Hello,

We are a university research group working on walking and ball play. We need one soccer humanoid this year, for our own experiments and for league matches. Two legs, two arms and a head are required, and the league's size class is 1.0 to 1.2 m standing height. It plays indoors on carpet.

It must walk in any direction, turn on the spot and kick. It must find the ball by sight, from across the field down to its own toes. Two students carry it on and off all day and set it up after a fall, so we want it at 7 kg. One charge must last 20 minutes. Our chargers are for 14.8 V lithium-polymer packs.

Matches are rough. Opposing kicks put 100 N on the toes, and a ball puts 30 N on the forehead. Joints may give way briefly, but nothing may break. It will fall from standing, forwards, backwards and sideways, and should be playing again within a minute.

Our software runs on a handheld computer that we already own and that must ride on board. It is 150.2 mm high, 95 mm wide and 38.2 mm thick at its two ends (the outer 28 mm), 32.2 mm between them, and weighs 0.5 kg. It has its own battery, one USB socket in its top edge and a charging socket in its left edge.

A handler must be able to cut all drives with a flat palm while the computer stays on. The robot wears team kit, with colour markers on arms and shins that we can swap between matches. We want to open it at the field side with hand tools.

Cost matters moderately: good bought components are fine, special developments are not. Our workshop and its usual suppliers cover machining, sheet metal, welding, several kinds of 3D printing, small castings and mouldings, circuit boards, textiles and catalogue parts.

Regards,
The humanoid group

---

**What the legs must hold**

The hard case is a deep crouch on one leg. I want 200 mm links that lean up to 70°, so the body's weight acts 200 × sin 70° = 188 mm from the joint. At 7 kg, about 6.4 kg rests on the shank: 63 N × 0.188 m = 11.8 N m. The largest smart servo I can buy with its own driver, encoder and bus, the EX-106, holds 8.4 N m at 14.8 V. One is too weak. Two, side by side as master and slave, hold 16.8 N m, and I take a third of that, 5.6 N m, as bearable for long.

An ordinary leg has three pitch axes: hip, knee and ankle. Each would need a pair, and a pair weighs 308 g. I use two stacked parallelograms instead, which share a knee block. Two pairs then do the work of three, and the two legs save 0.62 kg of servos for less than 0.2 kg of follower bars. The sole stays parallel to the pelvis fore and aft by geometry, which also makes walking simpler to control. The price is that the foot can never pitch, and that four servos ride in each knee and must be swung with it.

Roll at hip and ankle and yaw at the hip complete five axes a leg. From here on I count with the 8.0 kg that my parts add up to. Standing on one leg, the hip roll carries 3.7 kg of trunk at 85 mm and 2.2 kg of swinging leg at 170 mm, or 6.8 N m. One servo would have hardly any reserve, so this is a pair as well. At the ankle, 78 N at the sole's edge, 72.5 mm out, gives 5.7 N m, twice what one servo bears for long: another pair. A kick of 100 N at the middle of a foot that stands 39 mm outside its yaw axis gives 3.9 N m, so I use one servo for yaw. At the toe's outer corner, 112 mm out, the kick gives 11 N m and the yaw gives way for a moment, which is allowed. With one axis in each shoulder and one in the neck I have 13 axes and 21 servos. A shoulder pushes with 8.4 / 0.432 = 19 N at the hand. The neck only pans, so a smaller servo of 2.8 N m does.

**Links and blocks from stock tube**

For one robot I want no tooling. The blocks are sawn from 6061-T6 tube and milled: the knee from 80 × 100 × 2, the roll blocks from 100 × 100 × 2. Servos slide into open slots and are held by their flanges. The front link of each parallelogram is a 120 × 30 × 2 tube cut to a fork at both ends; one end goes on the two knee horns, the other on flanged 5 × 13 × 4 bearings. The rear link is a pair of 4 mm bars, cut by laser and reamed. The two pivots of a block are 75 mm apart.

Two horns that face apart never match a fork exactly. The forks and driven links therefore have 0.5 mm of play at each horn and a flared slot for its pilot, and a shim chosen at assembly fills the gap. The forks are bent from 5052 sheet, 4 mm at the hip and 2.5 mm at the ankle. The soles are 3 mm plates of 7075, 145 × 230 mm, cut to a lattice.

**The kick at the hip**

A 100 N blow on the toe acts 485 mm below the yaw bearing: 48 N m of tilt. I don't want that in a servo's output bearing. The leg hangs in a thin crossed-roller bearing, 50 × 61 × 5, which bears about 95 N m. The servo above it turns the hub through a slotted dog and two dowels, so that no tilt or weight reaches it.

The same blow twists the pelvis from hip to hip. The pelvis is a 120 × 60 × 2.5 tube, 240 mm long, with open ends; a diagonal brace in each end keeps it square. I estimate 194 MPa in its walls, which is still to be tested.

**A waist that gives way**

Since the soles can't pitch, a blow on the head has nowhere to go but through the legs. With a rigid waist, 30 N on the forehead puts 30 × 0.43 = 13 N m into the pelvis, and more into the legs below it. A driven waist costs more servos. I let the trunk stand loose instead. A 100 mm tube stands on the pelvis round a seat ring, held by a spring of 1.75 N/mm stretched 36.6 mm: 64 N. Spring and trunk weight, (64 + 28) N × 50 mm, resist 4.6 N m, so the waist tips at about 11 N on the forehead. Six V-lugs in notches of the tube's rim turn the trunk back to straight ahead. There is no end stop. After a hard fall somebody seats it again by hand.

**Trunk and falls**

The computer sets the trunk's size. No stock tube takes it with its holders, so the cage is four 2.5 mm plates, 140 × 110 × 160 mm outside, with tapped blocks in the corners. The computer stands upright in the back, in foam-lined nylon channels that also carry the two circuit boards.

Chest and back each have 25 mm of polyethylene foam that crushes at 0.2 MPa. In front that is (140 × 146 − 84 × 104) mm² × 0.2 MPa = 2.3 kN. Foam only works where something backs it, so each pad lies on a ribbed nylon frame, printed because it is hollow. I estimate 15 J in the falling trunk, and 19 J before the lens touches the floor. For a sideways fall each shoulder servo sits on six rubber struts, and ledges on the pad frames back the cage's sides.

**Eyes, power and cables**

The camera has a fisheye lens tilted 20° down. Its barrel stands 7 mm out of the nose so that fingers can focus it.

Two 7.4 V, 3.2 Ah packs in series hang under the cage, on each side of the spine. A 40 A breaker is main switch and main fuse. The stop button opens the servo rail's transistors and leaves the logic on; it stands at the right of the back, turned 30° outward, where a palm reaches it past the back pad. Every servo has its own fuse and its own pair of cores.

Each leg's five cables run down the spine and once round the spring, which gives the slack for the trunk to leave its seat. Below the hip, the three for knee and ankle are tied along the follower bars.

**Building and opening it**

Bearings and clinch nuts are pressed in first, then servos go into their blocks. Links are shimmed and pinned, and feet fitted. In the pelvis the braces are tightened before the yaw servos, which are screwed down last so that the dowels centre them. Then the legs are hung in the hip forks. The trunk is set over its ring and the spring stretched with its long eye screw. Foam, kit and arms come last. Hook-and-loop tape lets the padding, sleeves and shorts come loose for service. The jersey is sewn shut and still needs a seam of that kind.

**Against the brief**

- Height, 1.0 to 1.2 m: met, 1,051 mm with knees bent and 1,066 mm with straight legs.
- Mass, 7 kg: missed. I estimate 8.0 kg. The aluminium soles and arms and the dense foam are where I would look first. I can't promise a whole kilogram there, so I ask the group: would 8.1 kg do, with the larger packs below?
- Walking, turning, kicking: the axes are there; gait to be tested, on carpet. The soles are bare lattices whose edges may catch in the pile; if they do, they need a closed cover. At 8 kg the one-leg crouch needs 13.6 N m of 16.8. A full crouch on both legs still needs over 6 N m in each shank pair, against 5.6 for long. These and the one-leg stand are for seconds only.
- 20 minutes at 14.8 V: missed on paper, to be tested. 3.2 Ah at an average of 10 A is 19 minutes, just short of the target. To leave a fifth in the cells, the packs must hold 10 A × 1/3 h / 0.8 = 4.2 Ah, which adds about 0.1 kg and takes larger trays.
- Your 14.8 V chargers: open. The two packs suit them only in series, so a charging lead must join the packs and their cell taps. It has yet to be designed.
- 100 N on the toe: the bearing holds; the rest of the path, from toe plate to pelvis, is to be tested. The shank pair gives way at 16.8 / 0.193 = 87 N.
- 30 N on the forehead: the waist yields, as intended; the head shell and its mounts are to be tested. A steady push backwards topples the robot first, at 78 × 0.095 / 1.01 = 7 N, so the waist only softens short blows.
- Falls: to be tested. There are no brakes, so the controller board switches the servos' torque off when its gyroscopes show a fall, and the joints go limp before landing.
- Ball across the field: to be tested. Ball at the toes: missed on paper, to be tested. I estimate that the chest ends the view at 77° below level and the ball begins at 74°, so only its far edge shows. The lens can't move forward, as (19 − 15) J / 2.3 kN leaves only 1.7 mm of foam to crush before it lands in a fall. Instead the robot must look with its hips set back over its heels: thighs at 30° and shanks at 10° move them 200 × (sin 30° − sin 10°) = 65 mm, and I estimate that the ball then begins at 70°. Whether enough of it shows, and whether the robot stands firmly like that, is to be tested.
- Computer: met. The holders' channels measure 151.4 × 97.8 × 41.0 mm inside for its 150.2 × 95 × 38.2, foam fills the play in width and thickness, and openings in the cage's roof and left side reach its two sockets.
- Palm stop: missed while the right arm is swung back, otherwise to be tested. It leaves the computer on, and the button stands about 15 mm ahead of the back pad, but the right arm hangs close beside it and is in a flat palm's way when swung back. The button must move to a place, still to be found, where a flat palm clears the arm through its whole swing and a fall misses the button. The model below has none of the changes I ask for here, and the robot isn't released before they are in.
- Swappable markers: met. On the arms they hold by their own stretch. On the shins they would have to be unpicked if they were sewn to the leg pads, so hook-and-loop tape holds them there, and a strip of it, 20 × 118 mm, closes each over its seam at the back. The strip meets the ankle fork once the shank leans 26° with the knee behind the ankle, so the controller must stop the shank short of that; the kick shown in the model takes 15°.
- Field-side service: open. The screws take hand tools, but the jersey covers the trunk and must first get its opening seam; the one-minute return to play is to be tested.
- Cost: not costed. Prices for the 21 servos, the other bought parts and the workshop's hours have to be added up before anything is ordered.

Two habits come with this design. It must be carried upright, as the spring won't hold the trunk level. And the last degrees of inward hip roll are free only while the other leg swings out. The first can't stay a mere habit, since a trunk that drops open can trap fingers or break a carrier's grip: straps from cage to pelvis must stop it before the tube leaves its seat ring. Their length and strength have to be worked out, as a blow on the head must still tip the waist, and a fall must break neither the straps nor what they hold on. The model doesn't have them yet, and the robot isn't released without them. The second must become a limit in the controller that takes both hips into account.

design.py (build123d, millimetres) builds the pieces and their assembly, and ends with product, the parts list, where each made piece names the folder of its shop programs. Its other words: bodies: what moves as one, the first standing still; joins: how the copies of a body hold; joints: a tree, each at 0 in the pose drawn; stops: copies that meet at the end of a range; loops: pins that close a linkage; springs: their two ends; cables: drawn only; order: each copy with the way it comes from, and how far; show: about six seconds of the product at work; slings: cloth or cord fast to two bodies; bends: pressed aside as the other moves; yearly: how many are made in a year; spec: the ratings, loads, sizes and flows of such a product; drives: what moves each axis; tools: tool points with their payload; balances: it walks, flies, swims or balances. Part 1 of 4:

FILE: design.py
"""Dynaped: a 13-axis soccer humanoid with parallelogram legs, a sprung waist and padded clothes. It faces -y; +x is its left."""
import functools
import math
from bisect import bisect
from itertools import accumulate
from types import SimpleNamespace

from build123d import *


# ---- Pose, in degrees
SPLAY = 5  # each leg out from the upright
BEND = 15  # thigh forward, shank back
ARM_SPREAD = 5

SIDES = ((1, "left"), (-1, "right"))

# ---- Screw holes
CLEAR = {2: 2.2, 2.5: 2.7, 3: 3.4}
PITCH = {2: 0.4, 2.5: 0.45, 3: 0.5, 5: 0.8}
SINK_D = 6.8  # countersink for ISO 10642 M3
CORNER = 3.2  # inside corners of milled windows
SMALL_CORNER = 2.2
BAR = 5  # bars of the lattices
LEAD_IN = 0.3  # chamfer of seats and shafts

# ---- Servos, measured from the horn's face on its axis; the tail points to -y
EX106 = SimpleNamespace(body=29, wide=40.2, head=14, tail=45.5, toe=51.1, front=16, back=46.5, deep=50.5, flange=4, across=34.6, rows=(6, -16, -38), screw=2.5, horn=28, horn_t=4, pilot=10, pcd=22, socket=-27, sync=(-10, -34))
RX28 = SimpleNamespace(body=24.6, wide=35.6, head=12, tail=33.5, toe=38.6, front=9, back=35.5, deep=39, flange=3, across=29.6, rows=(6, -11, -28), screw=2, horn=22, horn_t=3, pilot=8, pcd=16, socket=-19.5, sync=None)
SERVO_PLAY = 0.2  # round a servo's cap in its slot
PILOT_H, SYNC_DEEP = 2, 3

# ---- Legs
HIP_X = 85
LINK = 200  # between the pivots of a link
SPAN = 75  # between the front and the rear link
KNEE = 42  # between the thigh's and the shank's pivots
PITCH_OFFSET = 10  # pitch pivots from the roll axis
KNEE_W, KNEE_H, KNEE_WALL, KNEE_FRONT, KNEE_BACK = 80, 100, 2, -12, 83
ROLL_W, ROLL_WALL = 100, 2  # a square tube, whose walls come close to the links' bearings
ROLL_LOW, ROLL_HIGH, ROLL_SIDE_LOW, ROLL_TONGUE = -11, 54, -1, 22
KNEE_HORN = KNEE_W / 2 - KNEE_WALL + EX106.front
ROLL_HORN = ROLL_W / 2 - ROLL_WALL + EX106.front
SHIM_T = 0.5  # a fork's play on each horn; it is then filled with a shim of 0.1 to 1, chosen to fit
SLOT_FLARE = 1  # leads a horn's pilot into its slot
DRIVEN_W, DRIVEN_D, DRIVEN_WALL, DRIVEN_TIP = 120, 30, 2, 9.5  # a stock tube
DRIVEN_INSIDE = DRIVEN_W / 2 - DRIVEN_WALL
DRIVEN_SLOTS, DRIVEN_SLOT, DRIVEN_SLOT_PITCH, DRIVEN_SLOT_MIDDLE = 4, (34, 22), 38, 99
PRONG_X, PRONG_FLANGE, PRONG_RUN = DRIVEN_INSIDE - 5, (15, 186), 9  # the wide walls stay on as flanges of the prongs: their edge, their ends, their run-out
ADAPTER_T, ADAPTER_BORE, ADAPTER_HOLES = DRIVEN_INSIDE - SHIM_T - KNEE_HORN, 7, (19, 5.5)  # between a knee's horn and its link; circle and size of its lightening holes
FRONT_WEB, REAR_WEB = (52, 146), (88, 136)  # from the horn; they clear the blocks over the whole range
FOLLOWER_T, FOLLOWER_W, FOLLOWER_EYE = 4, 7, 9  # one bar on each side, in the plane of its bearings
F695 = SimpleNamespace(bore=5, outside=13, width=4, land=7.4, flange=15, flange_t=1)
PIVOT_SEAT = F695.outside - 0.01  # M7, with retaining compound
PIVOT_X = 53.5  # from the leg's middle to the inner face of a follower's bearing, whose flange lies outboard
FOLLOWER_X = PIVOT_X + F695.width - F695.flange_t - FOLLOWER_T
DRIVEN_PIVOT_X = DRIVEN_INSIDE - F695.flange_t  # a driven link is caught between its bearings' flanges, which lie inboard
KEEPER_D, KEEPER_GAP = 16, 0.3  # a shoulder inboard of each follower's eye keeps it on its bearing
KEEPER_SLEEVE, KEEPER_FLANGE = 11, 2
PIN_D, PIN_PLAY, PIN_HEAD, PIN_AF, PIN_THREAD, PIN_TIP = 5, 0.02, 2, 8, 5.5, 0.5
CLINCH = SimpleNamespace(hole=6.4, shank=0.9, body=8.7, height=2)  # self-clinching nut M5
SPACER_L, LONG_SPACER_L, SPACER_SPIGOT = PIVOT_X - ROLL_W / 2, DRIVEN_PIVOT_X - ROLL_W / 2, 0.7  # the spigot shares its hole with the clinch nut's shank, and ends short of it
LONG_SPACER_CONE = (1.5, LONG_SPACER_L - 1)  # from, to
AXLE_D, AXLE_BORE, AXLE_HOLE, AXLE_REAM, AXLE_THREAD = 8, 4, 8.1, 4.5, 11  # the followers' axle runs through both walls of the knee
FORK_W, FORK_TIP, FORK_BOLT, FORK_RISE = 34, 15, (12, 52), 28
FORK_INSIDE = ROLL_HORN + SHIM_T
ANKLE_FORK = SimpleNamespace(t=2.5, r=3)
HIP_FORK = SimpleNamespace(t=4, r=5)
HIP_FORK_MIDDLE, HIP_FORK_END = (27, 24), (FORK_W / 2, 54)  # half width and place: it is held at its middle, and is widest there

# ---- Feet
SOLE_W, SOLE_TOE, SOLE_HEEL, SOLE_T, SOLE_BAR = 145, 135, 95, 3, 5
TOE_T, TOE_H, TOE_FOOT = 1.5, 30, 17
TOE_BOLTS = [(x, -SOLE_TOE + 11) for x in (-62, 0, 62)]

# ---- Pelvis and waist
PELVIS_L, PELVIS_D, PELVIS_H, PELVIS_WALL = 240, 120, 60, 2.5
BRACE_T, BRACE_W, BRACE_END, BRACE_THREAD = 5, 4, (10, 6), 6.5  # a diagonal in each open end of the pelvis
BRACE_X, BRACE_RISE, BRACE_GUSSET = PELVIS_L / 2 - 4, 24, 10  # its screws, from the pelvis's middle, and the lattice's corner round the upper one
RAU5005 = SimpleNamespace(bore=50, outside=61, width=5, land=55.5)  # crossed rollers, which bear a tilting moment of 95 N m
BEARING_SINK, FLOOR_HOLE = 0.5, 57  # the outer ring's recess in the pelvis's floor
HOUSING_D, HOUSING_LIP, HOUSING_PCD, YAW_SCREWS = 76, 1.5, 68, 6
HOUSING_SEAT, HUB_JOURNAL, RING_PINCH = RAU5005.outside - 0.01, RAU5005.bore + 0.01, 0.1  # M7 and k5; each ring is also clamped on its faces
HUB_D, HUB_SHOULDER, HUB_BORE, HUB_PCD, SPIGOT_D, COLLAR_T = 54, 2, 32, 43, 36, 3.5
DOG_T, DOG_W, DOWEL_D, DOWEL_L, DOWEL_PLAY = 3, 11, 4, 16, 0.04  # the horn turns the hub by two dowels, which slide in slots and pass torque only
YAW_HORN = PELVIS_WALL + EX106.back  # below the pelvis's top
BEARING_TOP = PELVIS_H - BEARING_SINK  # below the pelvis's top
SPINE_D, SPINE_WALL, SPINE_L = 100, 1.6, 125
SPINE_HOLE, SPINE_COLUMNS, SPINE_ROW, SPINE_PITCH = 25, 12, 21, 32
SEAT_PLAY, SEAT_BORE, SEAT_H, RING_PCD = 0.4, 80, 6, 87
SEAT_HOLE = 2.9  # ISO 273 medium for M2.5, in a printed ring
LUG_ANGLE, LUG_PLAY = 90, 0.3  # V-lugs in notches of the tube's rim turn the torso back to straight ahead
RING_BORE, RING_H = 81, 6
STAR_R = 43  # the spokes that carry an eye screw
SPRING = SimpleNamespace(wire=2, outer=19, coils=18.9, free=64, stretch=36.6)  # 1.753 N/mm, 64 N
SPRING_L = SPRING.free + SPRING.stretch
HOOK_Z = (SPINE_L - SPRING_L) / 2
EYE_BORE, EYE_WIRE, EYE_NECK = 6, 3, 7
EYE_THREADS = {"Long eye screw": 50, "Short eye screw": 15}  # the long one lets the spring go slack, and draws it to its stretch
EYE_Z = HOOK_Z + SPRING.wire / 2 - EYE_BORE / 2

# ---- Torso, from the cage's underside
CAGE_W, CAGE_H, CAGE_D, CAGE_WALL = 140, 160, 110, 2.5  # four plates, as no stock tube takes the computer
CORNER_W, CORNER_L, CORNER_THREAD, CORNER_BOLTS = 6, 22, 6.5, (12, 17.5)  # a block in each corner: from its end to the side's and to the floor's or roof's screw
CORNER_X, CORNER_RISE = CAGE_W / 2 - CAGE_WALL - CORNER_W / 2, CAGE_H / 2 - CAGE_WALL - CORNER_W / 2
PAD_FRAME_T, PAD_FRAME_WALL, PAD_FRAME_SEAT, PAD_WINDOW = 13, 1, 3, (84, 104)
PAD_CELLS, POWDER_HOLE = (4, 5), 8  # cells along the window's width and height
LEDGE_W, LEDGE_L, LEDGE_H, LEDGE_PLAY, LEDGE_LEAD = 3, 116, 3, 0.2, 0.8  # a pad frame's ledges stand behind the edges of the cage's sides
SHOULDER_X, SHOULDER_RISE = 155, 249.25
SHOULDER_H = SHOULDER_RISE - SPINE_L
RAIL_Y = 50.5  # screws in the cage's front and rear edge
PLATE_W, PLATE_H, PLATE_T, PLATE_DROP = 54, 72, 6, 16  # the shoulder servo's plate; its middle lies below the axis
STRUT_D, STRUT_L, STRUT_STUD, STRUT_PITCH, STRUT_SEAM = 10, 15, 6, 28, 0.4
STRUT_OUT = SHOULDER_X - EX106.back - PLATE_T / 2 - CAGE_W / 2  # from the cage's wall
BRACKET_L, BRACKET_FOOT, BRACKET_T, BRACKET_H, BRACKET_BOLT, BRACKET_STOCK = 40, 13, 3, 68, 18, 15  # from an angle 40 x 15 x 3
BRACKET_Y = PLATE_W / 2 + STRUT_L
PC_W, PC_H, PC_T, PC_WAIST, PC_END = 95, 150.2, 38.2, 32.2, 28  # Sony Vaio UX: it is held by its two thick ends
LINER_T, LINER_SQUEEZE, LINER_L = 2, 0.6, 22
HOLDER_WALL, HOLDER_LIP, HOLDER_BOLT, HOLDER_PLAY = 2, 7, 67, 0.6
HOLDER_PASS = 2  # the rack slides out past the tips of the screws in the cage's walls
PC_BACK = CAGE_D / 2 - HOLDER_WALL - LINER_T + LINER_SQUEEZE
PC_FRONT = PC_BACK - PC_T
DONGLE, DONGLE_Z = (38, 10, 13), 67  # the USB hub and the RS-232 converter stick on the computer, above the boards
BOARD_W, BOARD_H, BOARD_T, BOARD_CORNER, BOARD_Y, BOARD_RISE, BOARD_BOLT = 126, 54, 1.6, 2, 5, 32, (58, 22)
PILOT_HOLE = 2.3  # for a 2.9 tapping screw
BATTERY = (18.5, 96, 47)  # a hard-case "shorty" pack on each side of the spine, well inside the front and back pads
TRAY_X, TRAY_T, TRAY_PLAY, TRAY_EAR, TRAY_BOLT = 52, 1.6, 0.3, (14, 3.5), (45, 40)
TRAY_DROP = 1.6  # the tray's roof lies between the pack and the heads of the cage's screws
STRAP_W, STRAP_T, STRAP_DROP = 16, 1, 34
# Stop button and main switch stand in an opening on the right of the jersey's back, turned out so that a palm misses the back pad and the floor misses them
STOP_AT, STOP_SPLAY, STOP_PLATE, STOP_T, STOP_RIB, STOP_TOE = (-113, 56, 55), 30, 28, 3, 2, 20
STOP_BOLTS, STOP_RIBS, DRIVER_HOLE = (38.5, 69), (33.5, 74), 5.6
MAIN_Z = 13
MAIN = SimpleNamespace(body=(18, 40, 35), bush=12, pitch=0.75, thread=9, lever=14, throw=15, terminals=24, deep=43)
STOP = SimpleNamespace(head=29, proud=21, bush=16, thread=9, deep=28, tags=6)

# ---- Plugs, from the middle of their board, and cables
BUS_D, PAIR_D = 3.6, 4.5  # four and six cores of 0.34 mm2, with thin PTFE walls, in a braided sleeve
USB_D, WIRE_D, SYNC_D, LEAD_D = 3.2, 1.4, 2, 4  # USB and serial; 0.25 mm2; the sync lead of a pair; 4 mm2
# Each feed of a leg: its plug's x, its diameter, and its lane in the spine, outward and along from the bundle's middle
LEG_FEEDS = {"yaw": (5.5, BUS_D, -5.9, 0), "hip": (16.5, PAIR_D, -2.3, -2.3), "thigh": (27.5, PAIR_D, 2.3, -2.3), "shank": (38.5, PAIR_D, -2.3, 2.3), "ankle": (49.5, PAIR_D, 2.3, 2.3)}
BUNDLE_R, BUNDLE_BEARING = 30, -67.5  # where each leg's bundle passes the cage's floor and the pelvis's top; it winds once round the spring between them
PLUG_ROWS = (-16, 19)
POWER_PLUGS = {
    **{f"{name} {feed}": (side * x, PLUG_ROWS[0]) for side, name in SIDES for feed, (x, *_) in LEG_FEEDS.items()},
    "left arm": (57, 3), "right arm": (-47, PLUG_ROWS[1]), "switch": (-35, PLUG_ROWS[1]), "neck": (-23, PLUG_ROWS[1]), "link": (-9, PLUG_ROWS[1]), "battery": (44, PLUG_ROWS[1]),
}
CONTROLLER_PLUGS = {"link": (24, -19), "serial": (-34, 10)}
PC_USB, PC_CHARGE = (12, 26), (35, -38)  # its one USB socket in the top edge, at x and y; its charging socket in the left edge, at y and z
PLUG_PITCH, XT60_PITCH = 2.5, 7.2
CLIP_W, CLIP_T = 12, 1.2  # in each knee's open back
# The feeds run down the followers, behind all that closes in a crouch: the outer bar of a thigh, the inner one of a shank
TIE_W, TIE_T, TIE_HEAD, TIE_LEVELS = 2.5, 0.8, 4.5, (48, 64)
TIE_LANES = {"ankle": (FOLLOWER_X - PAIR_D / 2, (FOLLOWER_W - PAIR_D) / 2), "thigh": (FOLLOWER_X - PAIR_D / 2, (FOLLOWER_W + PAIR_D) / 2), "shank": (FOLLOWER_X + PAIR_D / 2, (FOLLOWER_W + PAIR_D) / 2)}
GROMMET_T, GROMMET_TIGHT = 5, 0.2

# ---- Neck and head
NECK_W, NECK_H, NECK_T, NECK_R, NECK_FOOT, NECK_Y = 50, 27, 2, 2, 13, (-17, 39)
NECK_BOLTS = [(x, y) for x in (-34, 34) for y in (-11, 33)]
MOUNT_T, MOUNT_R, MOUNT_W, MOUNT_BACK, MOUNT_BOLT = 3, 4, 30, 52, (7, 30)
HEAD_BAR_W, HEAD_BAR_L, HEAD_BAR_Y, HEAD_BAR_BOLT, HEAD_BAR_THREAD = 6, 78, -12, 10.5, 7  # holds the shell by its jaws
CAMERA_W, CAMERA_T, CAMERA_BOLT = 44, 26, 15
LENS_TIP, LENS_TILT = (-71, 51), 20  # forward place and height of the glass; it looks down, to see the ball at the toes
LENS_D, LENS_L, LENS_NECK, LENS_DOME, LENS_FLUTES = 22, 30, 16, 3, 18
LENS_PROUD, LENS_GAP = 7, 1.5  # its fluted barrel stands out of the nose, for the fingers
HEAD_WALL = 1.2
EYE_DOME = (30, -50, 77, 11)  # middle and radius of each eyeball
JAW = [(21, -51, -2), (50, -38, 42), (43, -12, -2)]  # the facet under each cheek, from the chin
# above the neck's horn, half width, to the face, to the back, fullness
HEAD_ROWS = [(-2, 43, 51, 56, 3.4), (8, 48, 54, 59, 3.6), (33, 53, 57, 62, 3.9), (60, 56, 58, 62, 3.9), (84, 57, 58, 59, 3.7), (100, 57, 58, 59, 3.7), (109, 51, 54, 48, 3.2), (117, 39, 44, 32, 2.7), (122, 21, 25, 16, 2.3), (123, 9, 11, 7, 2.2)]
# behind the nose's mouth along the lens, half width, half height, rise of the middle
NOSE_ROWS = [(20, 23, 26, 1), (12, 20, 22, 1.5), (6, 17, 18, 1), (0, 15, 15, 0)]
BAND_Z, BAND_H, BAND_TIGHT = 87, 12, 0.2
BAND_TAIL = (2, 16)  # the ends of its knot: from the middle, and out from the head

# ---- Arms, from the middle of the wedge's slanted face; x runs down the arm, z outward
WEDGE_D, WEDGE_T, ARM_BOLT = 32, 6, 8.5
WEDGE_FLOOR, WEDGE_COUNTERBORE = 2.5, 5
ARM_L, ARM_T, ARM_HEAD, ARM_TIP, ARM_PEAK = 428, 2.5, 17, 11, 26
ARM_SLOTS, ARM_SLOT, ARM_SLOT_PITCH = 7, (46, 12), 52
STRIP_L, STRIP_W, STRIP_T = 30, 8, 3
HAND_FROM = 380

# ---- Padding and clothes
CLOTH = 0.4
# down the arm, half width, depth, fullness
ARM_PAD_ROWS = [(-24, 25, 21, 3), (2, 39, 42, 3), (40, 45, 57, 3), (100, 46, 60, 3), (150, 46, 61, 3), (360, 46, 61, 3), (372, 44, 58, 3), (HAND_FROM, 39, 51, 3)]
# from, to, and the width and depth of each step; they leave 4 of wall at least
ARM_PAD_ROOMS = [(-19, 19, [(40, 10)]), (28, 103, [(77, 20), (70, 32), (56, 42), (32, 48)]), *((*ends, [(81, 21), (76, 34), (67, 44), (52, 51), (32, 55)]) for ends in ((108, 237), (242, 364)))]
INNER_PAD = (60, HAND_FROM - 4, 56, 5)  # from, to, width, thickness
INNER_MARKER_DEPTH = 12
HAND_ROWS = [(HAND_FROM, 23, 37, 3.5), (415, 23, 37, 3.5), (426, 21, 34, 3.2), (432, 15, 25, 3)]
MARKER_FROM = 152
LEG_PAD_T, LEG_PAD_W, LEG_PAD_R, LEG_PAD_FRONT, LEG_PAD_BACK = 3, 140, 37, -37, 103  # inside; front and back from the driven link
# lower and upper edge along the link, at the front and at the back
LEG_PAD_EDGES = ((-3, 176), (55, 194))
SHIN_MARKER_EDGES = ((10, 168), (62, 184))
MARKER_TAPE = (20, 118, 1)  # closes a shin marker over its seam
SHORTS_LEG_EDGES = ((100, 222), (138, 260))
SEAM = 0.2
PAD_BLOCK = (50, 56, 101)  # width, length, place along the link
HIP_PAD_T = 10
SCREEN = (59, 99)
TRUNK_PAD_H, TRUNK_PAD_T = 146, 25  # closed-cell polyethylene that crushes at 0.2 MPa: on its frame it takes the torso's 15 J before lens or stop button land
SHOULDER_PAD = (72, 64, 24)  # fills the jersey's square shoulders
# height, half width, to the front, to the back, fullness in front, fullness behind
JERSEY_ROWS = [
    (548, 148.7, 75, 83, 4.5, 4.5), (560, 149, 76, 84, 4.5, 4.5), (582, 149.5, 82, 88, 4.3, 4.3), (620, 146, 87, 91, 3.7, 3.3), (690, 144, 94, 96, 3.4, 2.9), (745, 152, 97, 99, 3.3, 2.8), (795, 160, 97, 98, 3.2, 2.8),
    (850, 162, 95.5, 97, 3.2, 2.9), (864, 161, 84, 84, 3.3, 3.1), (872, 152, 66, 66, 3.3, 3.3), (877, 104, 54, 55, 2.9, 2.9), (882, 72, 47, 48, 2.5, 2.5), (890, 62, 44, 45, 2.4, 2.4),
]
OPENING_X, OPENING_Z = (-140, -100), (699, 785)  # the switches stand in a gap between two gussets of the back
HEM_Z, NECKLINE_Z, ARMHOLE_X = 556, 880, 151
COLLAR = (878, 8, 78, 49.5, 2.6)
# height, inner and outer edge, half depth, fullness
SLEEVE_ROWS = [(650, 153, 245, 54, 3), (700, 153, 240, 55, 3), (757, 143, 231, 56, 3), (815, 122, 215, 56, 3), (845, 112, 200, 50, 3), (862, 110, 184, 36, 2.8), (869, 110, 167, 23, 2.6), (873, 112, 147, 12, 2.4)]
SLEEVE_END, SLEEVE_GAP = 660, 0.6
CUFF = (20, 8, 199, 46.6, 55, 3)  # band, slant, middle, half width, half depth, fullness
SHORTS_ROWS = [(486, 163, 77, 91, 5.2), (505, 159.5, 76, 89, 5.1), (525, 154.5, 75, 86, 4.8), (546, 148, 74, 82, 4.5), (566, 148, 74, 82, 4.5), (592, 148, 74, 82, 4.5)]
SHORTS_FROM, SHORTS_TO = 494, 578  # the seat is one band, with the legs sewn into it

# ---- Heights that follow
ANKLE_Z = SOLE_T + ANKLE_FORK.t + FORK_RISE
HIP_Z = ANKLE_Z + (2 * PITCH_OFFSET + KNEE + 2 * LINK * math.cos(math.radians(BEND))) * math.cos(math.radians(SPLAY))
PELVIS_Z = HIP_Z + FORK_RISE + HIP_FORK.t + COLLAR_T + RAU5005.width + BEARING_TOP
CAGE_Z = PELVIS_Z + SPINE_L
NECK_Z = CAGE_Z + CAGE_H + NECK_H + RX28.back

UP = (Align.CENTER, Align.CENTER, Align.MIN)
DOWN = (Align.CENTER, Align.CENTER, Align.MAX)
BOTH = (1, -1)


# ======== Patterns and outlines

def circle_of(pcd, count=4, start=45):
    return [(pcd / 2 * math.cos(a), pcd / 2 * math.sin(a)) for a in (math.radians(start + k * 360 / count) for k in range(count))]


def corners_of(x, y):
    return [(a * x, b * y) for a in BOTH for b in BOTH]


def flange_holes(servo, middle=False):
    """Across and along a servo's flange."""
    return [(e * servo.across / 2, row) for row in (servo.rows if middle else servo.rows[::2]) for e in BOTH]


def box_cell(x0, x1, y0, y1):
    return [(x0, y0), (x1, y0), (x1, y1), (x0, y1)]


def braced(xs, ys):
    """The cells of a grid, each split by a diagonal; the diagonals form diamonds."""
    cells = []
    for i, (x0, x1) in enumerate(zip(xs, xs[1:])):
        for j, (y0, y1) in enumerate(zip(ys, ys[1:])):
            a, b, c, d = box_cell(x0, x1, y0, y1)
            cells += [[a, b, d], [b, c, d]] if (i + j) % 2 else [[a, b, c], [a, c, d]]
    return cells


def crossed(x0, x1, y0, y1):
    """A cell split by both diagonals."""
    rim = box_cell(x0, x1, y0, y1)
    return [[((x0 + x1) / 2, (y0 + y1) / 2), rim[k - 1], rim[k]] for k in range(4)]


def star(radius):
    rim = circle_of(2 * radius, 8, 0)
    return [[(0, 0), rim[k - 1], rim[k]] for k in range(8)]


def mirrored(cells, x=True, y=False):
    return [[(a * u, b * v) for u, v in cell] for cell in cells for a in BOTH[:1 + x] for b in BOTH[:1 + y]]


def inset(cell, by):
    """A convex cell drawn in all round, anticlockwise."""
    points = [Vector(*p) for p in cell]
    if (points[1] - points[0]).cross(points[2] - points[1]).Z < 0:
        points.reverse()
    normals = [Vector(0, 0, 1).cross(p - points[k - 1]).normalized() for k, p in enumerate(points)]
    return [p + (a + b) * (by / (1 + a.dot(b))) for p, a, b in zip(points, normals, normals[1:] + normals[:1])]


def windows(cells, bar=BAR, corner=CORNER):
    """Lattice openings: each cell less half a bar all round, with round corners."""
    with BuildSketch() as openings:
        for cell in cells:
            Polygon(*inset(cell, bar / 2), align=None)
        fillet(openings.vertices(), corner)
    return openings.sketch


def holes(points, d):
    with BuildSketch() as drilled:
        with Locations(*points):
            Circle(d / 2)
    return drilled.sketch


def together(*sketches):
    return Sketch([face for sketch in sketches for face in sketch.faces()])


def cap_cell(servo, open_by=0):
    """The room of a servo's cap, across and toward its tail."""
    half = servo.body / 2 + SERVO_PLAY
    return box_cell(-half, half, -servo.head - SERVO_PLAY - open_by, servo.tail + SERVO_PLAY)


def square_tube(width, height, wall):
    with BuildSketch() as profile:
        Rectangle(width, height)
        Rectangle(width - 2 * wall, height - 2 * wall, mode=Mode.SUBTRACT)
    return profile.sketch


def folded(path, thickness, radius):
    """The section of a bent sheet: the middle of the sheet follows the path, and radius is the inner one."""
    points = [Vector(*p) for p in path]
    ways = [(b - a).normalized() for a, b in zip(points, points[1:])]
    left = [Vector(0, 0, 1).cross(w) for w in ways]
    mitres = [left[0], *((a + b) / (1 + a.dot(b)) for a, b in zip(left, left[1:])), left[-1]]
    turns = [math.copysign(1, a.cross(b).Z) for a, b in zip(ways, ways[1:])]
    radii = radius if isinstance(radius, list) else [radius] * len(turns)
    with BuildSketch() as profile:
        with BuildLine():
            for e in BOTH:
                FilletPolyline(*(p + m * (e * thickness / 2) for p, m in zip(points, mitres)), radius=[r + thickness * (e != turn) for r, turn in zip(radii, turns)])
            for k in (0, -1):
                Line(points[k] + mitres[k] * (thickness / 2), points[k] - mitres[k] * (thickness / 2))
        make_face()
    return profile.sketch


# ======== Flowing shapes

def arch(x, y0, y1, depth, n):
    """Half a superellipse across X, from y1 over the depth to y0. n: 2 an ellipse, 6 nearly square."""
    y, half = (y0 + y1) / 2, (y1 - y0) / 2
    turns = [k * math.pi / 400 for k in range(401)]
    fine = [Vector(x, y + half * math.copysign(abs(math.cos(t)) ** (2 / n), math.cos(t)), depth * math.sin(t) ** (2 / n) if 0 < k < 400 else 0) for k, t in enumerate(turns)]
    run = [0, *accumulate((b - a).length for a, b in zip(fine, fine[1:]))]
    spots = [(bisect(run, s := run[-1] * k / 16) - 1, s) for k in range(1, 16)]
    points = [fine[0], *(fine[i] + (fine[i + 1] - fine[i]) * ((s - run[i]) / (run[i + 1] - run[i])) for i, s in spots), fine[-1]]
    ways = [Vector(0, 0, math.copysign(run[-1] / 16, e * depth)) for e in BOTH]
    return Edge.make_spline(points, ways, parameters=list(range(17)), scale=False)


def even(rows, count=26):
    """Rows at even steps, on curves that pass through the given ones and never overshoot them."""
    steps = [math.hypot(b[0] - a[0], max(abs(v - u) for u, v in zip(a[1:-1], b[1:-1]))) for a, b in zip(rows, rows[1:])]
    rates = [[(v - u) / h for u, v in zip(a, b)] for a, b, h in zip(rows, rows[1:], steps)]
    inner = [[2 * p * q / (p + q) if p * q > 0 else 0 for p, q in zip(a, b)] for a, b in zip(rates, rates[1:])]
    first, last = ([2 * rate - slope for rate, slope in zip(rates[k], inner[k])] for k in (0, -1))
    slopes = [first, *inner, last]
    out = []
    for i in range(count):
        s, k = i * sum(steps) / (count - 1), 0
        while k < len(steps) - 1 and s > steps[k]:
            s, k = s - steps[k], k + 1
        t, h = s / steps[k], steps[k]
        out.append([(1 + 2 * t) * (1 - t) ** 2 * a + t * (1 - t) ** 2 * h * p + t * t * (3 - 2 * t) * b + t * t * (t - 1) * h * q for a, b, p, q in zip(rows[k], rows[k + 1], slopes[k], slopes[k + 1])])
    return out


def half_body(rows, skirt=0):
    """A smooth solid along X through rows (x, y0, y1, depth, n). Its flat back lies on z = 0, or a skirt's height lower."""
    sections = []
    for x, y0, y1, depth, n in even(rows):
        back = [(x, y0, 0), *([(x, y0, -skirt), (x, y1, -skirt)] if skirt else []), (x, y1, 0)]
        sections.append(Wire([arch(x, y0, y1, depth, n), *(Edge.make_line(a, b) for a, b in zip(back, back[1:]))]))
    return Solid.make_loft(sections)


def crown(rows):
    """The curved face of a half body."""
    return max(half_body(rows).faces(), key=lambda face: face.area)


def whole_body(rows):
    """A smooth solid along X through rows (x, half width, depth above, depth below, n)."""
    return Solid.make_loft([Wire([arch(x, -w, w, above, n), arch(x, -w, w, -below, n)]) for x, w, above, below, n in even(rows)])


def centred(rows):
    return [(x, -w, w, depth, n) for x, w, depth, n in rows]


def cloth_panel(rows, x, y=(-500, 500)):
    """Cloth stretched over a half body, and trimmed to the limits x and y."""
    with BuildPart() as panel:
        thicken(crown(rows), amount=CLOTH)
        with Locations((x[0], y[0], -1)):
            Box(x[1] - x[0], y[1] - y[0], 200, align=Align.MIN, mode=Mode.INTERSECT)
    return panel.part


def hoop_path(half_width, front, back, n, sides=16):
    """The middle line and the inner radii of a cloth band round a superellipse; its seam is at the back."""
    power, lines = n / (n - 1), []
    for k in range(sides + 1):
        nx, ny = -math.sin(2 * math.pi * k / sides), math.cos(2 * math.pi * k / sides)
        lines.append((nx, ny, (abs(half_width * nx) ** power + abs((back if ny > 0 else front) * ny) ** power) ** (1 / power) + CLOTH / 2))
    knots = [Vector((a[2] * b[1] - b[2] * a[1]) / (det := a[0] * b[1] - b[0] * a[1]), (a[0] * b[2] - b[0] * a[2]) / det) for a, b in zip(lines, lines[1:])]
    path = [Vector(-SEAM / 2, lines[0][2]), *knots, Vector(SEAM / 2, lines[0][2])]
    room = [(b - a).length / (1 if k in (0, sides) else 2) - 1.5 * CLOTH for k, (a, b) in enumerate(zip(path, path[1:]))]
    return path, [math.floor(min(a, b) / math.tan(math.pi / sides)) for a, b in zip(room, room[1:])]


def hoop(path, radii, height):
    with BuildPart() as band:
        extrude(folded(path, CLOTH, radii), amount=height, dir=(0, 0, 1))
    return band.part


def wrap_path(over, thickness, closed=True):
    """The middle line and the inner radius of a layer round a leg, which lies so far over the pad's inside. It has a seam at the back, or is open there."""
    grow = over + thickness / 2
    x, front, back = LEG_PAD_W / 2 + grow, LEG_PAD_FRONT - grow, LEG_PAD_BACK + grow
    end = [(x, back), (SEAM / 2, back)] if closed else [(x, LEG_PAD_BACK - LEG_PAD_R)]
    return [*((-u, v) for u, v in end[::-1]), (-x, front), (x, front), *end], LEG_PAD_R + over


def leg_wrap(over, thickness, edges, closed=True):
    """A layer round a driven link. Its edges climb along the flat sides from the front to the back."""
    (front_low, front_high), (back_low, back_high) = edges
    start, end = LEG_PAD_FRONT + LEG_PAD_R, LEG_PAD_BACK - LEG_PAD_R
    path, radius = wrap_path(over, thickness, closed)
    with BuildPart() as layer:
        extrude(Plane.XY.offset(front_low) * folded(path, thickness, radius), amount=back_high - front_low, dir=(0, 0, 1))
        with BuildSketch(Plane.YZ):
            Polygon((-LINK, front_low), (start, front_low), (end, back_low), (LINK, back_low), (LINK, back_high), (end, back_high), (start, front_high), (-LINK, front_high), align=None)
        extrude(amount=LEG_PAD_W, both=True, mode=Mode.INTERSECT)
    return layer.part


# ======== Leg pieces

def knee_side():
    """Two open slots for the servos' caps, their flange screws, and the holes for the followers' axles."""
    levels, edge = [e * KNEE / 2 for e in BOTH], KNEE_H / 2 - KNEE_WALL - 2.5
    slots = [[(along, z + across) for across, along in cap_cell(EX106, 8)] for z in levels]
    lightening = [[(50, 0), (54, -11), (KNEE_BACK - CLIP_W, -13), (KNEE_BACK - CLIP_W, 13), (54, 11)], *mirrored([[(51, 31), (KNEE_BACK - 4, 29), (KNEE_BACK - 4, edge), (51, edge)]], False, True)]
    return Plane.YZ * together(windows(slots + lightening, 0), holes([(-along, z + across) for z in levels for across, along in flange_holes(EX106)], CLEAR[2.5]), holes([(SPAN, z) for z in levels], AXLE_HOLE))


def knee_roof():
    edge = KNEE_W / 2 - KNEE_WALL
    return windows(crossed(-edge, edge, KNEE_FRONT + 2, KNEE_BACK - 2), 4)


def make_knee_block():
    with BuildPart() as block:
        extrude(Plane.XZ.offset(-KNEE_BACK) * square_tube(KNEE_W, KNEE_H, KNEE_WALL), amount=KNEE_BACK - KNEE_FRONT)
        extrude(knee_side(), amount=KNEE_W, both=True, mode=Mode.SUBTRACT)
        extrude(knee_roof(), amount=KNEE_H, both=True, mode=Mode.SUBTRACT)
    return block.part


def roll_front():
    """An open slot for a servo's cap, corners cut back for the fork's swing, and a brace from each corner to the servo's tail."""
    edge, post, top = ROLL_W / 2 - ROLL_WALL, ROLL_TONGUE + 1, ROLL_HIGH - 10
    corner = [(ROLL_TONGUE, ROLL_LOW), (ROLL_TONGUE, ROLL_LOW - 10), (edge + 12, ROLL_LOW - 10), (edge + 12, ROLL_SIDE_LOW), (edge - 6, ROLL_SIDE_LOW)]
    with BuildSketch() as corners:
        for cell in mirrored([corner]):
            Polygon(*cell, align=None)
    lightening = mirrored([[(post, 3), (edge - 3, 8), (post, top - 10)], [(edge - 3, 15), (edge - 3, top + 5), (post, top + 5), (post, top - 3)]])
    return Plane.XZ * together(corners.sketch, windows([cap_cell(EX106, 8), *lightening], 0), holes([(across, -along) for across, along in flange_holes(EX106)], CLEAR[2.5]))


def roll_side():
    """The holes for two pivots' nuts and spacers, braced to the far edge."""
    edge, top = ROLL_W / 2 - ROLL_WALL - 3, ROLL_HIGH - 4
    cells = [[(-26, 4), (26, 4), (26, 16), (0, top - 3), (-26, 16)], *mirrored([[(edge, 22), (edge, top), (3, top), (27, 22)]])]
    return Plane.YZ * together(windows(cells, 0), holes([(e * SPAN / 2, PITCH_OFFSET) for e in BOTH], CLINCH.hole))


def make_roll_block():
    """Holds the roll pair of an ankle or, upside down, of a hip."""
    with BuildPart() as block:
        extrude(Plane.XY.offset(ROLL_LOW) * square_tube(ROLL_W, ROLL_W, ROLL_WALL), amount=ROLL_HIGH - ROLL_LOW)
        extrude(roll_front(), amount=ROLL_W, both=True, mode=Mode.SUBTRACT)
        extrude(roll_side(), amount=ROLL_W, both=True, mode=Mode.SUBTRACT)
    return block.part


def pilot_slot(reach):
    """Open toward +y; it flares at its mouth, so far from the horn's axis."""
    half = EX106.pilot / 2 + 0.1
    side = [(half, 0), (half, reach - 4), (half + 2 * SLOT_FLARE, reach + 2), (half + 2 * SLOT_FLARE, reach + 10)]
    with BuildSketch() as slot:
        Circle(half)
        Polygon(*side, *((-x, y) for x, y in side[::-1]), align=None)
    return slot.sketch


def link_web(web, bays):
    """Takes the link's wide wall away at both ends, but for a flange along each prong, and leaves a lattice between."""
    def gap(root, tip, out):
        side = [(PRONG_X, root), (PRONG_X, tip - out * PRONG_RUN), (DRIVEN_INSIDE, tip), (DRIVEN_INSIDE, tip + out * 50)]
        return [*((-x, z) for x, z in side[::-1]), *side]

    ends = windows([gap(web[0], PRONG_FLANGE[0], -1), gap(web[1], PRONG_FLANGE[1], 1)], 0, 5.5)
    steps = [web[0] + 3 + k * (web[1] - web[0] - 6) / bays for k in range(bays + 1)]
    return Plane.XZ * together(ends, windows(braced([-PRONG_X, 0, PRONG_X], steps), 3))


def driven_front():
    return link_web(FRONT_WEB, 2)


def driven_back():
    return link_web(REAR_WEB, 1)


def driven_side():
    """The horn's end has an open slot for the EX-106 pilot and four holes on its circle; the far end tapers to a seat for an F695 bearing."""
    r = DRIVEN_D / 2
    with BuildSketch() as scrap:
        with Locations((0, -r - 10)):
            Rectangle(DRIVEN_D + 20, r + 10, align=(Align.CENTER, Align.MIN))
        Circle(r, mode=Mode.SUBTRACT)
        add(pilot_slot(r), rotation=180)
        taper = PRONG_FLANGE[1] + 2
        with Locations((0, taper)):
            Rectangle(DRIVEN_D + 20, LINK + DRIVEN_TIP + 10 - taper, align=(Align.CENTER, Align.MIN))
        tangent = math.acos(DRIVEN_TIP / math.hypot(r, LINK - taper)) - math.atan2(LINK - taper, r)
        y, z = DRIVEN_TIP * math.cos(tangent), LINK + DRIVEN_TIP * math.sin(tangent)
        Polygon((-r, taper), (r, taper), (y, z), (-y, z), align=None, mode=Mode.SUBTRACT)
        with Locations((0, LINK)):
            Circle(DRIVEN_TIP, mode=Mode.SUBTRACT)
        with Locations((0, DRIVEN_SLOT_MIDDLE)), GridLocations(1, DRIVEN_SLOT_PITCH, 1, DRIVEN_SLOTS):
            SlotOverall(*DRIVEN_SLOT, rotation=90)
    return Plane.YZ * together(scrap.sketch, holes(circle_of(EX106.pcd), CLEAR[2.5]), holes([(0, LINK)], PIVOT_SEAT))


def seat_edges(link):
    return link.edges().filter_by(GeomType.CIRCLE).filter_by(lambda edge: abs(edge.radius - PIVOT_SEAT / 2) < 0.01)


def make_driven_link():
    """The front link of a thigh or a shank; its prongs are channels, and its bearings are pressed in from inside."""
    with BuildPart() as link:
        extrude(Plane.XY.offset(-DRIVEN_D / 2 - 1) * square_tube(DRIVEN_W, DRIVEN_D, DRIVEN_WALL), amount=LINK + DRIVEN_D / 2 + DRIVEN_TIP + 2)
        extrude(driven_front(), amount=DRIVEN_D, dir=(0, -1, 0), mode=Mode.SUBTRACT)
        extrude(driven_back(), amount=DRIVEN_D, dir=(0, 1, 0), mode=Mode.SUBTRACT)
        extrude(driven_side(), amount=DRIVEN_W, both=True, mode=Mode.SUBTRACT)
        seats = seat_edges(link).group_by(Axis.X)
        chamfer(seats[1] + seats[2], LEAD_IN)
    return link.part


FOLLOWER_EYES = [(0, 0), (0, LINK)]


def follower_blank():
    with BuildPart() as bar:
        with BuildSketch() as outline:
            with Locations((0, LINK / 2)):
                Rectangle(FOLLOWER_W, LINK)
            with Locations(*FOLLOWER_EYES):
                Circle(FOLLOWER_EYE)
            fillet(outline.vertices().filter_by(lambda corner: abs(abs(corner.X) - FOLLOWER_W / 2) < 0.01), FOLLOWER_EYE)
        extrude(amount=FOLLOWER_T)
    return bar.part


def make_follower_link():
    """One of the two rear bars of a thigh or a shank, with a seat for an F695 bearing at each end."""
    with BuildPart() as bar:
        add(follower_blank())
        with Locations(*FOLLOWER_EYES):
            Hole(PIVOT_SEAT / 2)
        chamfer(seat_edges(bar).group_by(Axis.Z)[-1], LEAD_IN)
    return bar.part


def pin_length(spacer):
    return F695.width + spacer + PIN_THREAD


def pivot_pin(spacer):
    """Plain through bearing and spacer, with an M5 thread beyond."""
    with BuildPart() as pin:
        with BuildSketch():
            RegularPolygon(PIN_AF / 2, 6, major_radius=False)
        extrude(amount=PIN_HEAD)
        Cylinder((PIN_D - PIN_PLAY) / 2, pin_length(spacer), align=DOWN)
        chamfer(pin.edges().sort_by(Axis.Z)[0], PIN_TIP)
    return pin.part


def make_pivot_pin():
    return pivot_pin(SPACER_L)


def make_long_pivot_pin():
    return pivot_pin(LONG_SPACER_L)


SPACER_SPIGOT_D = CLINCH.hole - 0.05
SPACER_SHOULDER = FOLLOWER_X - KEEPER_GAP - ROLL_W / 2
KEEPER_L = FOLLOWER_X - KEEPER_GAP - KNEE_W / 2


def pivot_spacer(length, base, nose):
    """Its wide base takes the pin's bending to the block's wall; its nose bears on the inner ring only."""
    with BuildPart() as spacer:
        with BuildSketch(Plane.XZ):
            Polygon((0, 0), (KEEPER_D / 2, 0), (KEEPER_D / 2, base), (F695.land / 2, nose), (F695.land / 2, length), (0, length), align=None)
        revolve(axis=Axis.Z)
        Cylinder(SPACER_SPIGOT_D / 2, SPACER_SPIGOT, align=DOWN)
        Hole(PIN_D / 2)
    return spacer.part


def make_pivot_spacer():
    """Its base is wider than the follower's seat, and keeps the bar on its bearing."""
    return pivot_spacer(SPACER_L, SPACER_SHOULDER, SPACER_SHOULDER)


def make_long_pivot_spacer():
    return pivot_spacer(LONG_SPACER_L, *LONG_SPACER_CONE)


def make_keeper_sleeve():
    """Fills the axle between the knee's wall and a follower, and keeps the bar on its bearing."""
    with BuildPart() as sleeve:
        Cylinder(KEEPER_SLEEVE / 2, KEEPER_L, align=UP)
        with Locations((0, 0, KEEPER_L)):
            Cylinder(KEEPER_D / 2, KEEPER_FLANGE, align=DOWN)
        Hole(AXLE_HOLE / 2)
    return sleeve.part


ADAPTER_RECESS = (EX106.pilot + 0.05, PILOT_H + 0.2)


def make_horn_adapter():
    """Sits on an EX-106 horn's pilot, and repeats the horn's face further out."""
    with BuildPart() as adapter:
        Cylinder(EX106.horn / 2, ADAPTER_T, align=UP)
        Cylinder(EX106.pilot / 2, ADAPTER_T + PILOT_H, align=UP)
        Cylinder(ADAPTER_RECESS[0] / 2, ADAPTER_RECESS[1], align=UP, mode=Mode.SUBTRACT)
        chamfer(adapter.edges().group_by(Axis.Z)[0], LEAD_IN)
        Hole(ADAPTER_BORE / 2)
        with Locations(*circle_of(EX106.pcd)):
            Hole(CLEAR[2.5] / 2)
        with Locations(*circle_of(ADAPTER_HOLES[0], start=0)):
            Hole(ADAPTER_HOLES[1] / 2)
    return adapter.part


def make_knee_axle():
    """A drawn tube, reamed and tapped M5 at both ends for the pins."""
    with BuildPart() as axle:
        Cylinder(AXLE_D / 2, 2 * PIVOT_X)
        chamfer(axle.edges().filter_by(GeomType.CIRCLE), (AXLE_D - F695.land) / 2)
        Hole(AXLE_BORE / 2)
        with Locations(Pos(0, 0, PIVOT_X), Pos(0, 0, -PIVOT_X) * Rot(180, 0, 0)):
            Cylinder(PIN_D / 2, AXLE_THREAD, align=DOWN, mode=Mode.SUBTRACT)
    return axle.part


def make_horn_shim():
    """Slides in between a horn and its cheek, and is then captive on the horn's screws."""
    with BuildPart() as shim:
        with BuildSketch():
            Circle(EX106.horn / 2)
            add(pilot_slot(EX106.horn / 2 + 1), mode=Mode.SUBTRACT)
            add(holes(circle_of(EX106.pcd), CLEAR[2.5]), mode=Mode.SUBTRACT)
        extrude(amount=SHIM_T)
    return shim.part


def ring(outside, bore, height):
    with BuildPart() as turned:
        Cylinder(outside / 2, height, align=UP)
        Cylinder(bore / 2, height, align=UP, mode=Mode.SUBTRACT)
    return turned.part


def fork_path(size):
    y, low = FORK_INSIDE + size.t / 2, -FORK_RISE - size.t / 2
    return [(-y, FORK_TIP), (-y, low), (y, low), (y, FORK_TIP)]


def roll_fork(size):
    """Takes both horns of a roll pair; their pilots slide into its open slots."""
    with BuildPart() as fork:
        extrude(Plane.YZ * folded(fork_path(size), size.t, size.r), amount=FORK_W / 2, both=True)
        with BuildSketch(Plane.XZ):
            knee = -FORK_RISE + size.r + 6
            Polygon((-FORK_W / 2, -2 * FORK_RISE), (FORK_W / 2, -2 * FORK_RISE), (FORK_W / 2, knee), (FORK_TIP, 0), (-FORK_TIP, 0), (-FORK_W / 2, knee), align=None)
            Circle(FORK_TIP)
            add(pilot_slot(FORK_TIP), mode=Mode.SUBTRACT)
            add(holes(circle_of(EX106.pcd), CLEAR[2.5]), mode=Mode.SUBTRACT)
        extrude(amount=2 * ROLL_HORN, both=True, mode=Mode.INTERSECT)
    return fork.part


def make_ankle_fork():
    """Screwed to the sole beside each cheek."""
    with BuildPart() as fork:
        add(roll_fork(ANKLE_FORK))
        base = together(holes(corners_of(*FORK_BOLT), CLEAR[3]), windows(mirrored([box_cell(-11, 11, 3, 46)], False, True), 0))
        extrude(Plane.XY.offset(-FORK_RISE) * base, amount=-ANKLE_FORK.t, mode=Mode.SUBTRACT)
    return fork.part


HUB_BOLTS = circle_of(HUB_PCD, YAW_SCREWS, 0)


def make_hip_fork():
    """Hangs upside down on the yaw hub's spigot."""
    half = [(x, e * y) for e in (-1, 1) for x, y in (HIP_FORK_MIDDLE, HIP_FORK_END)[::e]]
    with BuildPart() as fork:
        add(roll_fork(HIP_FORK))
        with BuildSketch(Plane.XY.offset(-FORK_RISE)):
            Polygon(*half, *((-x, -y) for x, y in half), align=None)
        extrude(amount=-HIP_FORK.t)
        extrude(Plane.XY.offset(-FORK_RISE) * together(holes([(0, 0)], SPIGOT_D), holes(HUB_BOLTS, CLEAR[3])), amount=-HIP_FORK.t, mode=Mode.SUBTRACT)
    return fork.part


def sole_outline():
    with BuildSketch() as outline:
        with Locations((0, (SOLE_HEEL - SOLE_TOE) / 2)):
            Rectangle(SOLE_W, SOLE_HEEL + SOLE_TOE)
        fillet(outline.vertices().group_by(Axis.Y)[-1], 14)
        fillet(outline.vertices().group_by(Axis.Y)[0], 3)
    return outline.sketch


def sole_windows():
    x, spine, toe, heel, bolt = SOLE_W / 2 - 3, FORK_W / 2 - 1, -SOLE_TOE + TOE_FOOT - 3, SOLE_HEEL - 3.5, FORK_BOLT[1] + 4
    side = [[(spine, -bolt), (x, -bolt), (x, 0)], [(spine, -bolt), (x, 0), (spine, bolt)], [(spine, bolt), (x, 0), (x, heel)], [(spine, -bolt), (x, -bolt), (x, toe)], [(spine, -bolt), (x, toe), (0, toe), (0, -bolt)]]
    return windows([*mirrored(side), box_cell(-spine + 1, spine - 1, 8 - bolt, bolt - 8), [(-spine, bolt), (spine, bolt), (x, heel), (-x, heel)]], SOLE_BAR, CORNER)


SOLE_BOLTS = corners_of(*FORK_BOLT) + TOE_BOLTS


def make_sole():
    with BuildPart() as sole:
        extrude(sole_outline(), amount=SOLE_T)
        extrude(sole_windows(), amount=SOLE_T, mode=Mode.SUBTRACT)
        with Locations(*(Pos(x, y) * Rot(180, 0, 0) for x, y in SOLE_BOLTS)):
            CounterSinkHole(CLEAR[3] / 2, SINK_D / 2, counter_sink_angle=90)
    return sole.part


def toe_path():
    y = -SOLE_TOE + TOE_T / 2
    return [(y, TOE_H), (y, TOE_T / 2), (-SOLE_TOE + TOE_FOOT, TOE_T / 2)]


def make_toe_plate():
    with BuildPart() as plate:
        extrude(Plane.YZ * folded(toe_path(), TOE_T, TOE_T), amount=SOLE_W / 2, both=True)
        fillet(plate.edges().filter_by(Axis.Y).group_by(Axis.Z)[-1], 3)
        gaps = windows(mirrored([box_cell(7, TOE_BOLTS[-1][0] - 7, -SOLE_TOE + 9, -SOLE_TOE + 2 * TOE_FOOT)]), 0)
        extrude(together(gaps, holes(TOE_BOLTS, CLEAR[3])), amount=TOE_T, mode=Mode.SUBTRACT)
    return plate.part


# ======== Pelvis and waist

def pelvis_top():
    """Windows and screw holes for the yaw servos' back flanges, spokes for the eye screw, and threads for the seat ring."""
    edge, end, inner = PELVIS_D / 2 - PELVIS_WALL, PELVIS_L / 2 - 2, HIP_X - 22
    caps = mirrored([[(HIP_X + across, along) for across, along in cap_cell(EX106)]])
    beside_ring = mirrored([[(inner, 9), (inner, edge), (9, edge)]], True, True)
    ahead = mirrored([*braced([inner, end], [-edge, -17]), box_cell(HIP_X + 19, end, -17, edge)])
    flange = [(e * HIP_X + across, -along) for e in BOTH for across, along in flange_holes(EX106)]
    return together(windows(caps, 0), windows(star(STAR_R) + beside_ring + ahead), holes(flange, CLEAR[2.5]), holes(circle_of(RING_PCD), 2.5), holes([(0, 0)], CLEAR[3]))


HOUSING_BOLTS = circle_of(HOUSING_PCD, YAW_SCREWS, 30)
HIPS = [(e * HIP_X, 0) for e in BOTH]


def pelvis_bottom():
    """The yaw bearings' outer rings bear round the two large holes; there the floor stays whole."""
    edge, inner, end = PELVIS_D / 2 - PELVIS_WALL, HIP_X - HOUSING_D / 2, PELVIS_L / 2 - 2
    diamond = [[(inner + 2, 0), (0, edge), (-inner - 2, 0), (0, -edge)]]
    rest = mirrored([[(inner + 2, 0), (HIP_X - 20, edge), (0, edge)], [(end - 3, 28), (end - 3, edge), (HIP_X + 8, edge)]], True, True)
    return together(windows(diamond + rest), holes(HIPS, FLOOR_HOLE), holes([(hip + x, y) for hip, _ in HIPS for x, y in HOUSING_BOLTS], 3))


def bearing_recesses():
    return Plane.XY.offset(-PELVIS_H) * holes(HIPS, RAU5005.outside + 0.04)

def pelvis_front():
    """A lattice, with a screw hole in each corner, so that a brace goes in either way round."""
    end, low, top = PELVIS_L / 2 - 2, -PELVIS_H + PELVIS_WALL, -PELVIS_WALL
    outer = [(end, low), (end, top - BRACE_GUSSET), (end - BRACE_GUSSET, top), (end / 2, top)]
    cells = mirrored([*braced([0, end / 2, end], [low, top])[:-1], outer])
    return Plane.XZ * together(windows(cells, 4), holes([(x, z - PELVIS_H / 2) for x, z in corners_of(BRACE_X, BRACE_RISE)], CLEAR[2.5]))


def make_pelvis():
    with BuildPart() as pelvis:
        extrude(Plane.YZ * Pos(0, -PELVIS_H / 2) * square_tube(PELVIS_D, PELVIS_H, PELVIS_WALL), amount=PELVIS_L / 2, both=True)
        extrude(pelvis_top(), amount=-PELVIS_H / 2, mode=Mode.SUBTRACT)
        extrude(Plane.XY.offset(-PELVIS_H) * pelvis_bottom(), amount=PELVIS_H / 2, mode=Mode.SUBTRACT)
        extrude(bearing_recesses(), amount=BEARING_SINK, mode=Mode.SUBTRACT)
        extrude(pelvis_front(), amount=PELVIS_D, both=True, mode=Mode.SUBTRACT)
    return pelvis.part


BRACE_REACH = PELVIS_D / 2 - PELVIS_WALL


def brace_blank():
    with BuildPart() as brace:
        with BuildSketch() as outline:
            Rectangle(2 * math.hypot(BRACE_REACH, BRACE_RISE) - BRACE_W, BRACE_W, rotation=math.degrees(math.atan2(BRACE_RISE, BRACE_REACH)))
            with Locations(*((e * (BRACE_REACH - BRACE_END[0] / 2), e * BRACE_RISE) for e in BOTH)):
                Rectangle(*BRACE_END)
            fillet(outline.vertices(), 1)
        extrude(amount=BRACE_T)
    return brace.part


def make_pelvis_brace():
    """Keeps the tube's end square while a kick twists it from hip to hip; tapped M2.5 in each end."""
    with BuildPart() as brace:
        add(brace_blank())
        with Locations(*(Pos(e * BRACE_REACH, e * BRACE_RISE, BRACE_T / 2) * Rot(0, e * 90, 0) for e in BOTH)):
            Hole(2.5 / 2, depth=BRACE_THREAD)
    return brace.part


HOUSING_DEPTH = RAU5005.width - BEARING_SINK - RING_PINCH
HOUSING_H = HOUSING_DEPTH + HOUSING_LIP


def make_yaw_housing():
    """A seat for the crossed-roller bearing, with a lip that clamps its outer ring into the pelvis's recess."""
    with BuildPart() as housing:
        Cylinder(HOUSING_D / 2, HOUSING_H, align=DOWN)
        Hole(FLOOR_HOLE / 2)
        Cylinder(HOUSING_SEAT / 2, HOUSING_DEPTH, align=DOWN, mode=Mode.SUBTRACT)
        chamfer(housing.edges().group_by(Axis.Z)[-1], LEAD_IN)
        with Locations(*(Pos(x, y, -HOUSING_H) * Rot(180, 0, 0) for x, y in HOUSING_BOLTS)):
            CounterSinkHole(CLEAR[3] / 2, SINK_D / 2, counter_sink_angle=90)
    return housing.part


HUB_L = HUB_SHOULDER + RAU5005.width - RING_PINCH
HUB_SPIGOT, HUB_SPIGOT_D = RING_PINCH + COLLAR_T + HIP_FORK.t - 0.5, SPIGOT_D - 0.2
DOWELS, DOWEL_SEAT = circle_of(HUB_PCD, 2, 90), DOWEL_D - 0.01


def make_yaw_hub():
    """Hangs in the bearing by its shoulder, and centres collar and fork on its spigot; the horn's screws are reached through its bore."""
    with BuildPart() as hub:
        Cylinder(HUB_D / 2, HUB_SHOULDER, align=UP)
        Cylinder(HUB_JOURNAL / 2, HUB_L, align=UP)
        chamfer(hub.edges().sort_by(Axis.Z)[-1], LEAD_IN)
        Cylinder(HUB_SPIGOT_D / 2, HUB_L + HUB_SPIGOT, align=UP)
        chamfer(hub.edges().sort_by(Axis.Z)[-1], LEAD_IN)
        Hole(HUB_BORE / 2)
        with Locations(*HUB_BOLTS):
            Hole(3 / 2)
        with Locations(*DOWELS):
            Hole(DOWEL_SEAT / 2)
    return hub.part


def make_yaw_collar():
    """Clamps the bearing's inner ring on the hub."""
    with BuildPart() as collar:
        Cylinder(HUB_D / 2, COLLAR_T, align=UP)
        Hole(SPIGOT_D / 2)
        with Locations(*HUB_BOLTS):
            Hole(CLEAR[3] / 2)
    return collar.part


DOG_L = HUB_PCD + 2 * DOWEL_D


def dog_outline():
    quarter = [(DOG_W / 2, DOG_L / 2), (11.5, 10)]
    half = [*quarter, *((x, -y) for x, y in quarter[::-1])]
    with BuildSketch() as outline:
        Polygon(*half, *((-x, -y) for x, y in half), align=None)
        fillet(outline.vertices(), 2)
    return outline.sketch


def dog_slots():
    with BuildSketch() as slots, Locations(*((0, e * DOG_L / 2) for e in BOTH)):
        SlotCenterToCenter(2 * DOWEL_D + 1, DOWEL_D + DOWEL_PLAY, rotation=90)
    return slots.sketch


def dog_holes():
    return together(holes([(0, 0)], EX106.pilot + 0.1), holes(circle_of(EX106.pcd), CLEAR[2.5]))


def make_yaw_dog():
    """Sits on the horn's pilot; the hub's dowels are free in its slots along the axis and across it, so that the servo bears no load but torque."""
    with BuildPart() as dog:
        extrude(dog_outline(), amount=DOG_T)
        extrude(together(dog_slots(), dog_holes()), amount=DOG_T, mode=Mode.SUBTRACT)
    return dog.part


SPINE_BORE = SPINE_D - 2 * SPINE_WALL
SEAT_LEAD = (1, 4)  # the cone that leads the tube back onto its seat: in, down


LUG_BEARINGS = [k * 360 / SPINE_COLUMNS for k in range(1, SPINE_COLUMNS, 2)]  # under the columns whose holes begin higher
NOTCH_H = SEAT_H + LUG_PLAY


def vees(height, radius):
    """An upright V that stands across each lug's bearing, and faces outward."""
    half = height * math.tan(math.radians(LUG_ANGLE / 2))
    with BuildSketch(*(Plane.YZ.rotated((0, 0, bearing)).offset(radius) for bearing in LUG_BEARINGS)) as sections:
        Polygon((-half, 0), (half, 0), (0, height), align=None)
    return sections.sketch


def make_seat_ring():
    r, inner = (SPINE_BORE - SEAT_PLAY) / 2, RING_PCD / 2
    with BuildPart() as seat:
        with BuildSketch(Plane.XZ):
            Polygon((SEAT_BORE / 2, 0), (r, 0), (r, SEAT_H - SEAT_LEAD[1]), (r - SEAT_LEAD[0], SEAT_H), (SEAT_BORE / 2, SEAT_H), align=None)
        revolve(axis=Axis.Z)
        extrude(vees(SEAT_H - 0.1, inner), amount=SPINE_D / 2 + 1 - inner)
        with Locations(*circle_of(RING_PCD)):
            Hole(SEAT_HOLE / 2)
    return seat.part


def spine_windows():
    """Bearing and height of each round hole; the columns are staggered."""
    return [(k * 360 / SPINE_COLUMNS, SPINE_ROW + (row + k % 2 / 2) * SPINE_PITCH) for k in range(SPINE_COLUMNS) for row in range(3)]


SPINE_BOLTS = [(90 * k, SPINE_L - RING_H / 2) for k in range(4)]


def radial(bearing, height, radius):
    """Stands on a cylinder, with z outward."""
    return Rot(0, 0, bearing) * Pos(radius, 0, height) * Rot(0, 90, 0)


def make_spine_tube():
    with BuildPart() as tube:
        Cylinder(SPINE_D / 2, SPINE_L, align=UP)
        Hole(SPINE_BORE / 2)
        for spots, d in ((spine_windows(), SPINE_HOLE), (SPINE_BOLTS, CLEAR[3])):
            with Locations(*(radial(*spot, SPINE_D / 2) for spot in spots)):
                Hole(d / 2, depth=8)
        extrude(vees(NOTCH_H, RING_PCD / 2), amount=10, mode=Mode.SUBTRACT)
    return tube.part


def make_spine_ring():
    """Joins the spine tube to the cage's floor."""
    with BuildPart() as collar:
        Cylinder(SPINE_BORE / 2 - 0.05, RING_H, align=UP)
        Hole(RING_BORE / 2)
        chamfer(collar.edges().group_by(Axis.Z)[0].sort_by(SortBy.RADIUS)[-1], LEAD_IN)
        with Locations(*circle_of(RING_PCD)):
            Hole(3 / 2)
        with Locations(*(radial(bearing, RING_H / 2, SPINE_BORE / 2) for bearing, _ in SPINE_BOLTS)):
            Hole(3 / 2, depth=10)
    return collar.part


def make_grommet():
    """Squeezed into a window between two spokes, it grips a leg's five cables; they go in through the slit."""
    lanes = sorted(((out, along) for _, _, out, along in LEG_FEEDS.values()), key=lambda lane: math.atan2(lane[1], lane[0]))
    with BuildSketch() as grip, Locations((BUNDLE_R, 0)):
        Polygon(*lanes, align=None)
        offset(amount=PAIR_D / 2 - GROMMET_TIGHT)
    with BuildPart() as grommet:
        with BuildSketch():
            add(windows([[(0, 0), *circle_of(2 * STAR_R, 8, -22.5)[:2]]], BAR - 2 * GROMMET_TIGHT, CORNER + GROMMET_TIGHT))
            add(grip.sketch, mode=Mode.SUBTRACT)
            with Locations((BUNDLE_R, 0)):
                Rectangle(STAR_R, 0.6, align=(Align.MIN, Align.CENTER), mode=Mode.SUBTRACT)
        extrude(amount=GROMMET_T)
    return grommet.part


def make_waist_spring():
    return ring(SPRING.outer, SPRING.outer - 2 * SPRING.wire, SPRING_L)


# ======== Torso

BRACKET_Z = SHOULDER_H - PLATE_DROP
HOLDER_BOLTS = [CAGE_H / 2 + e * HOLDER_BOLT for e in BOTH]
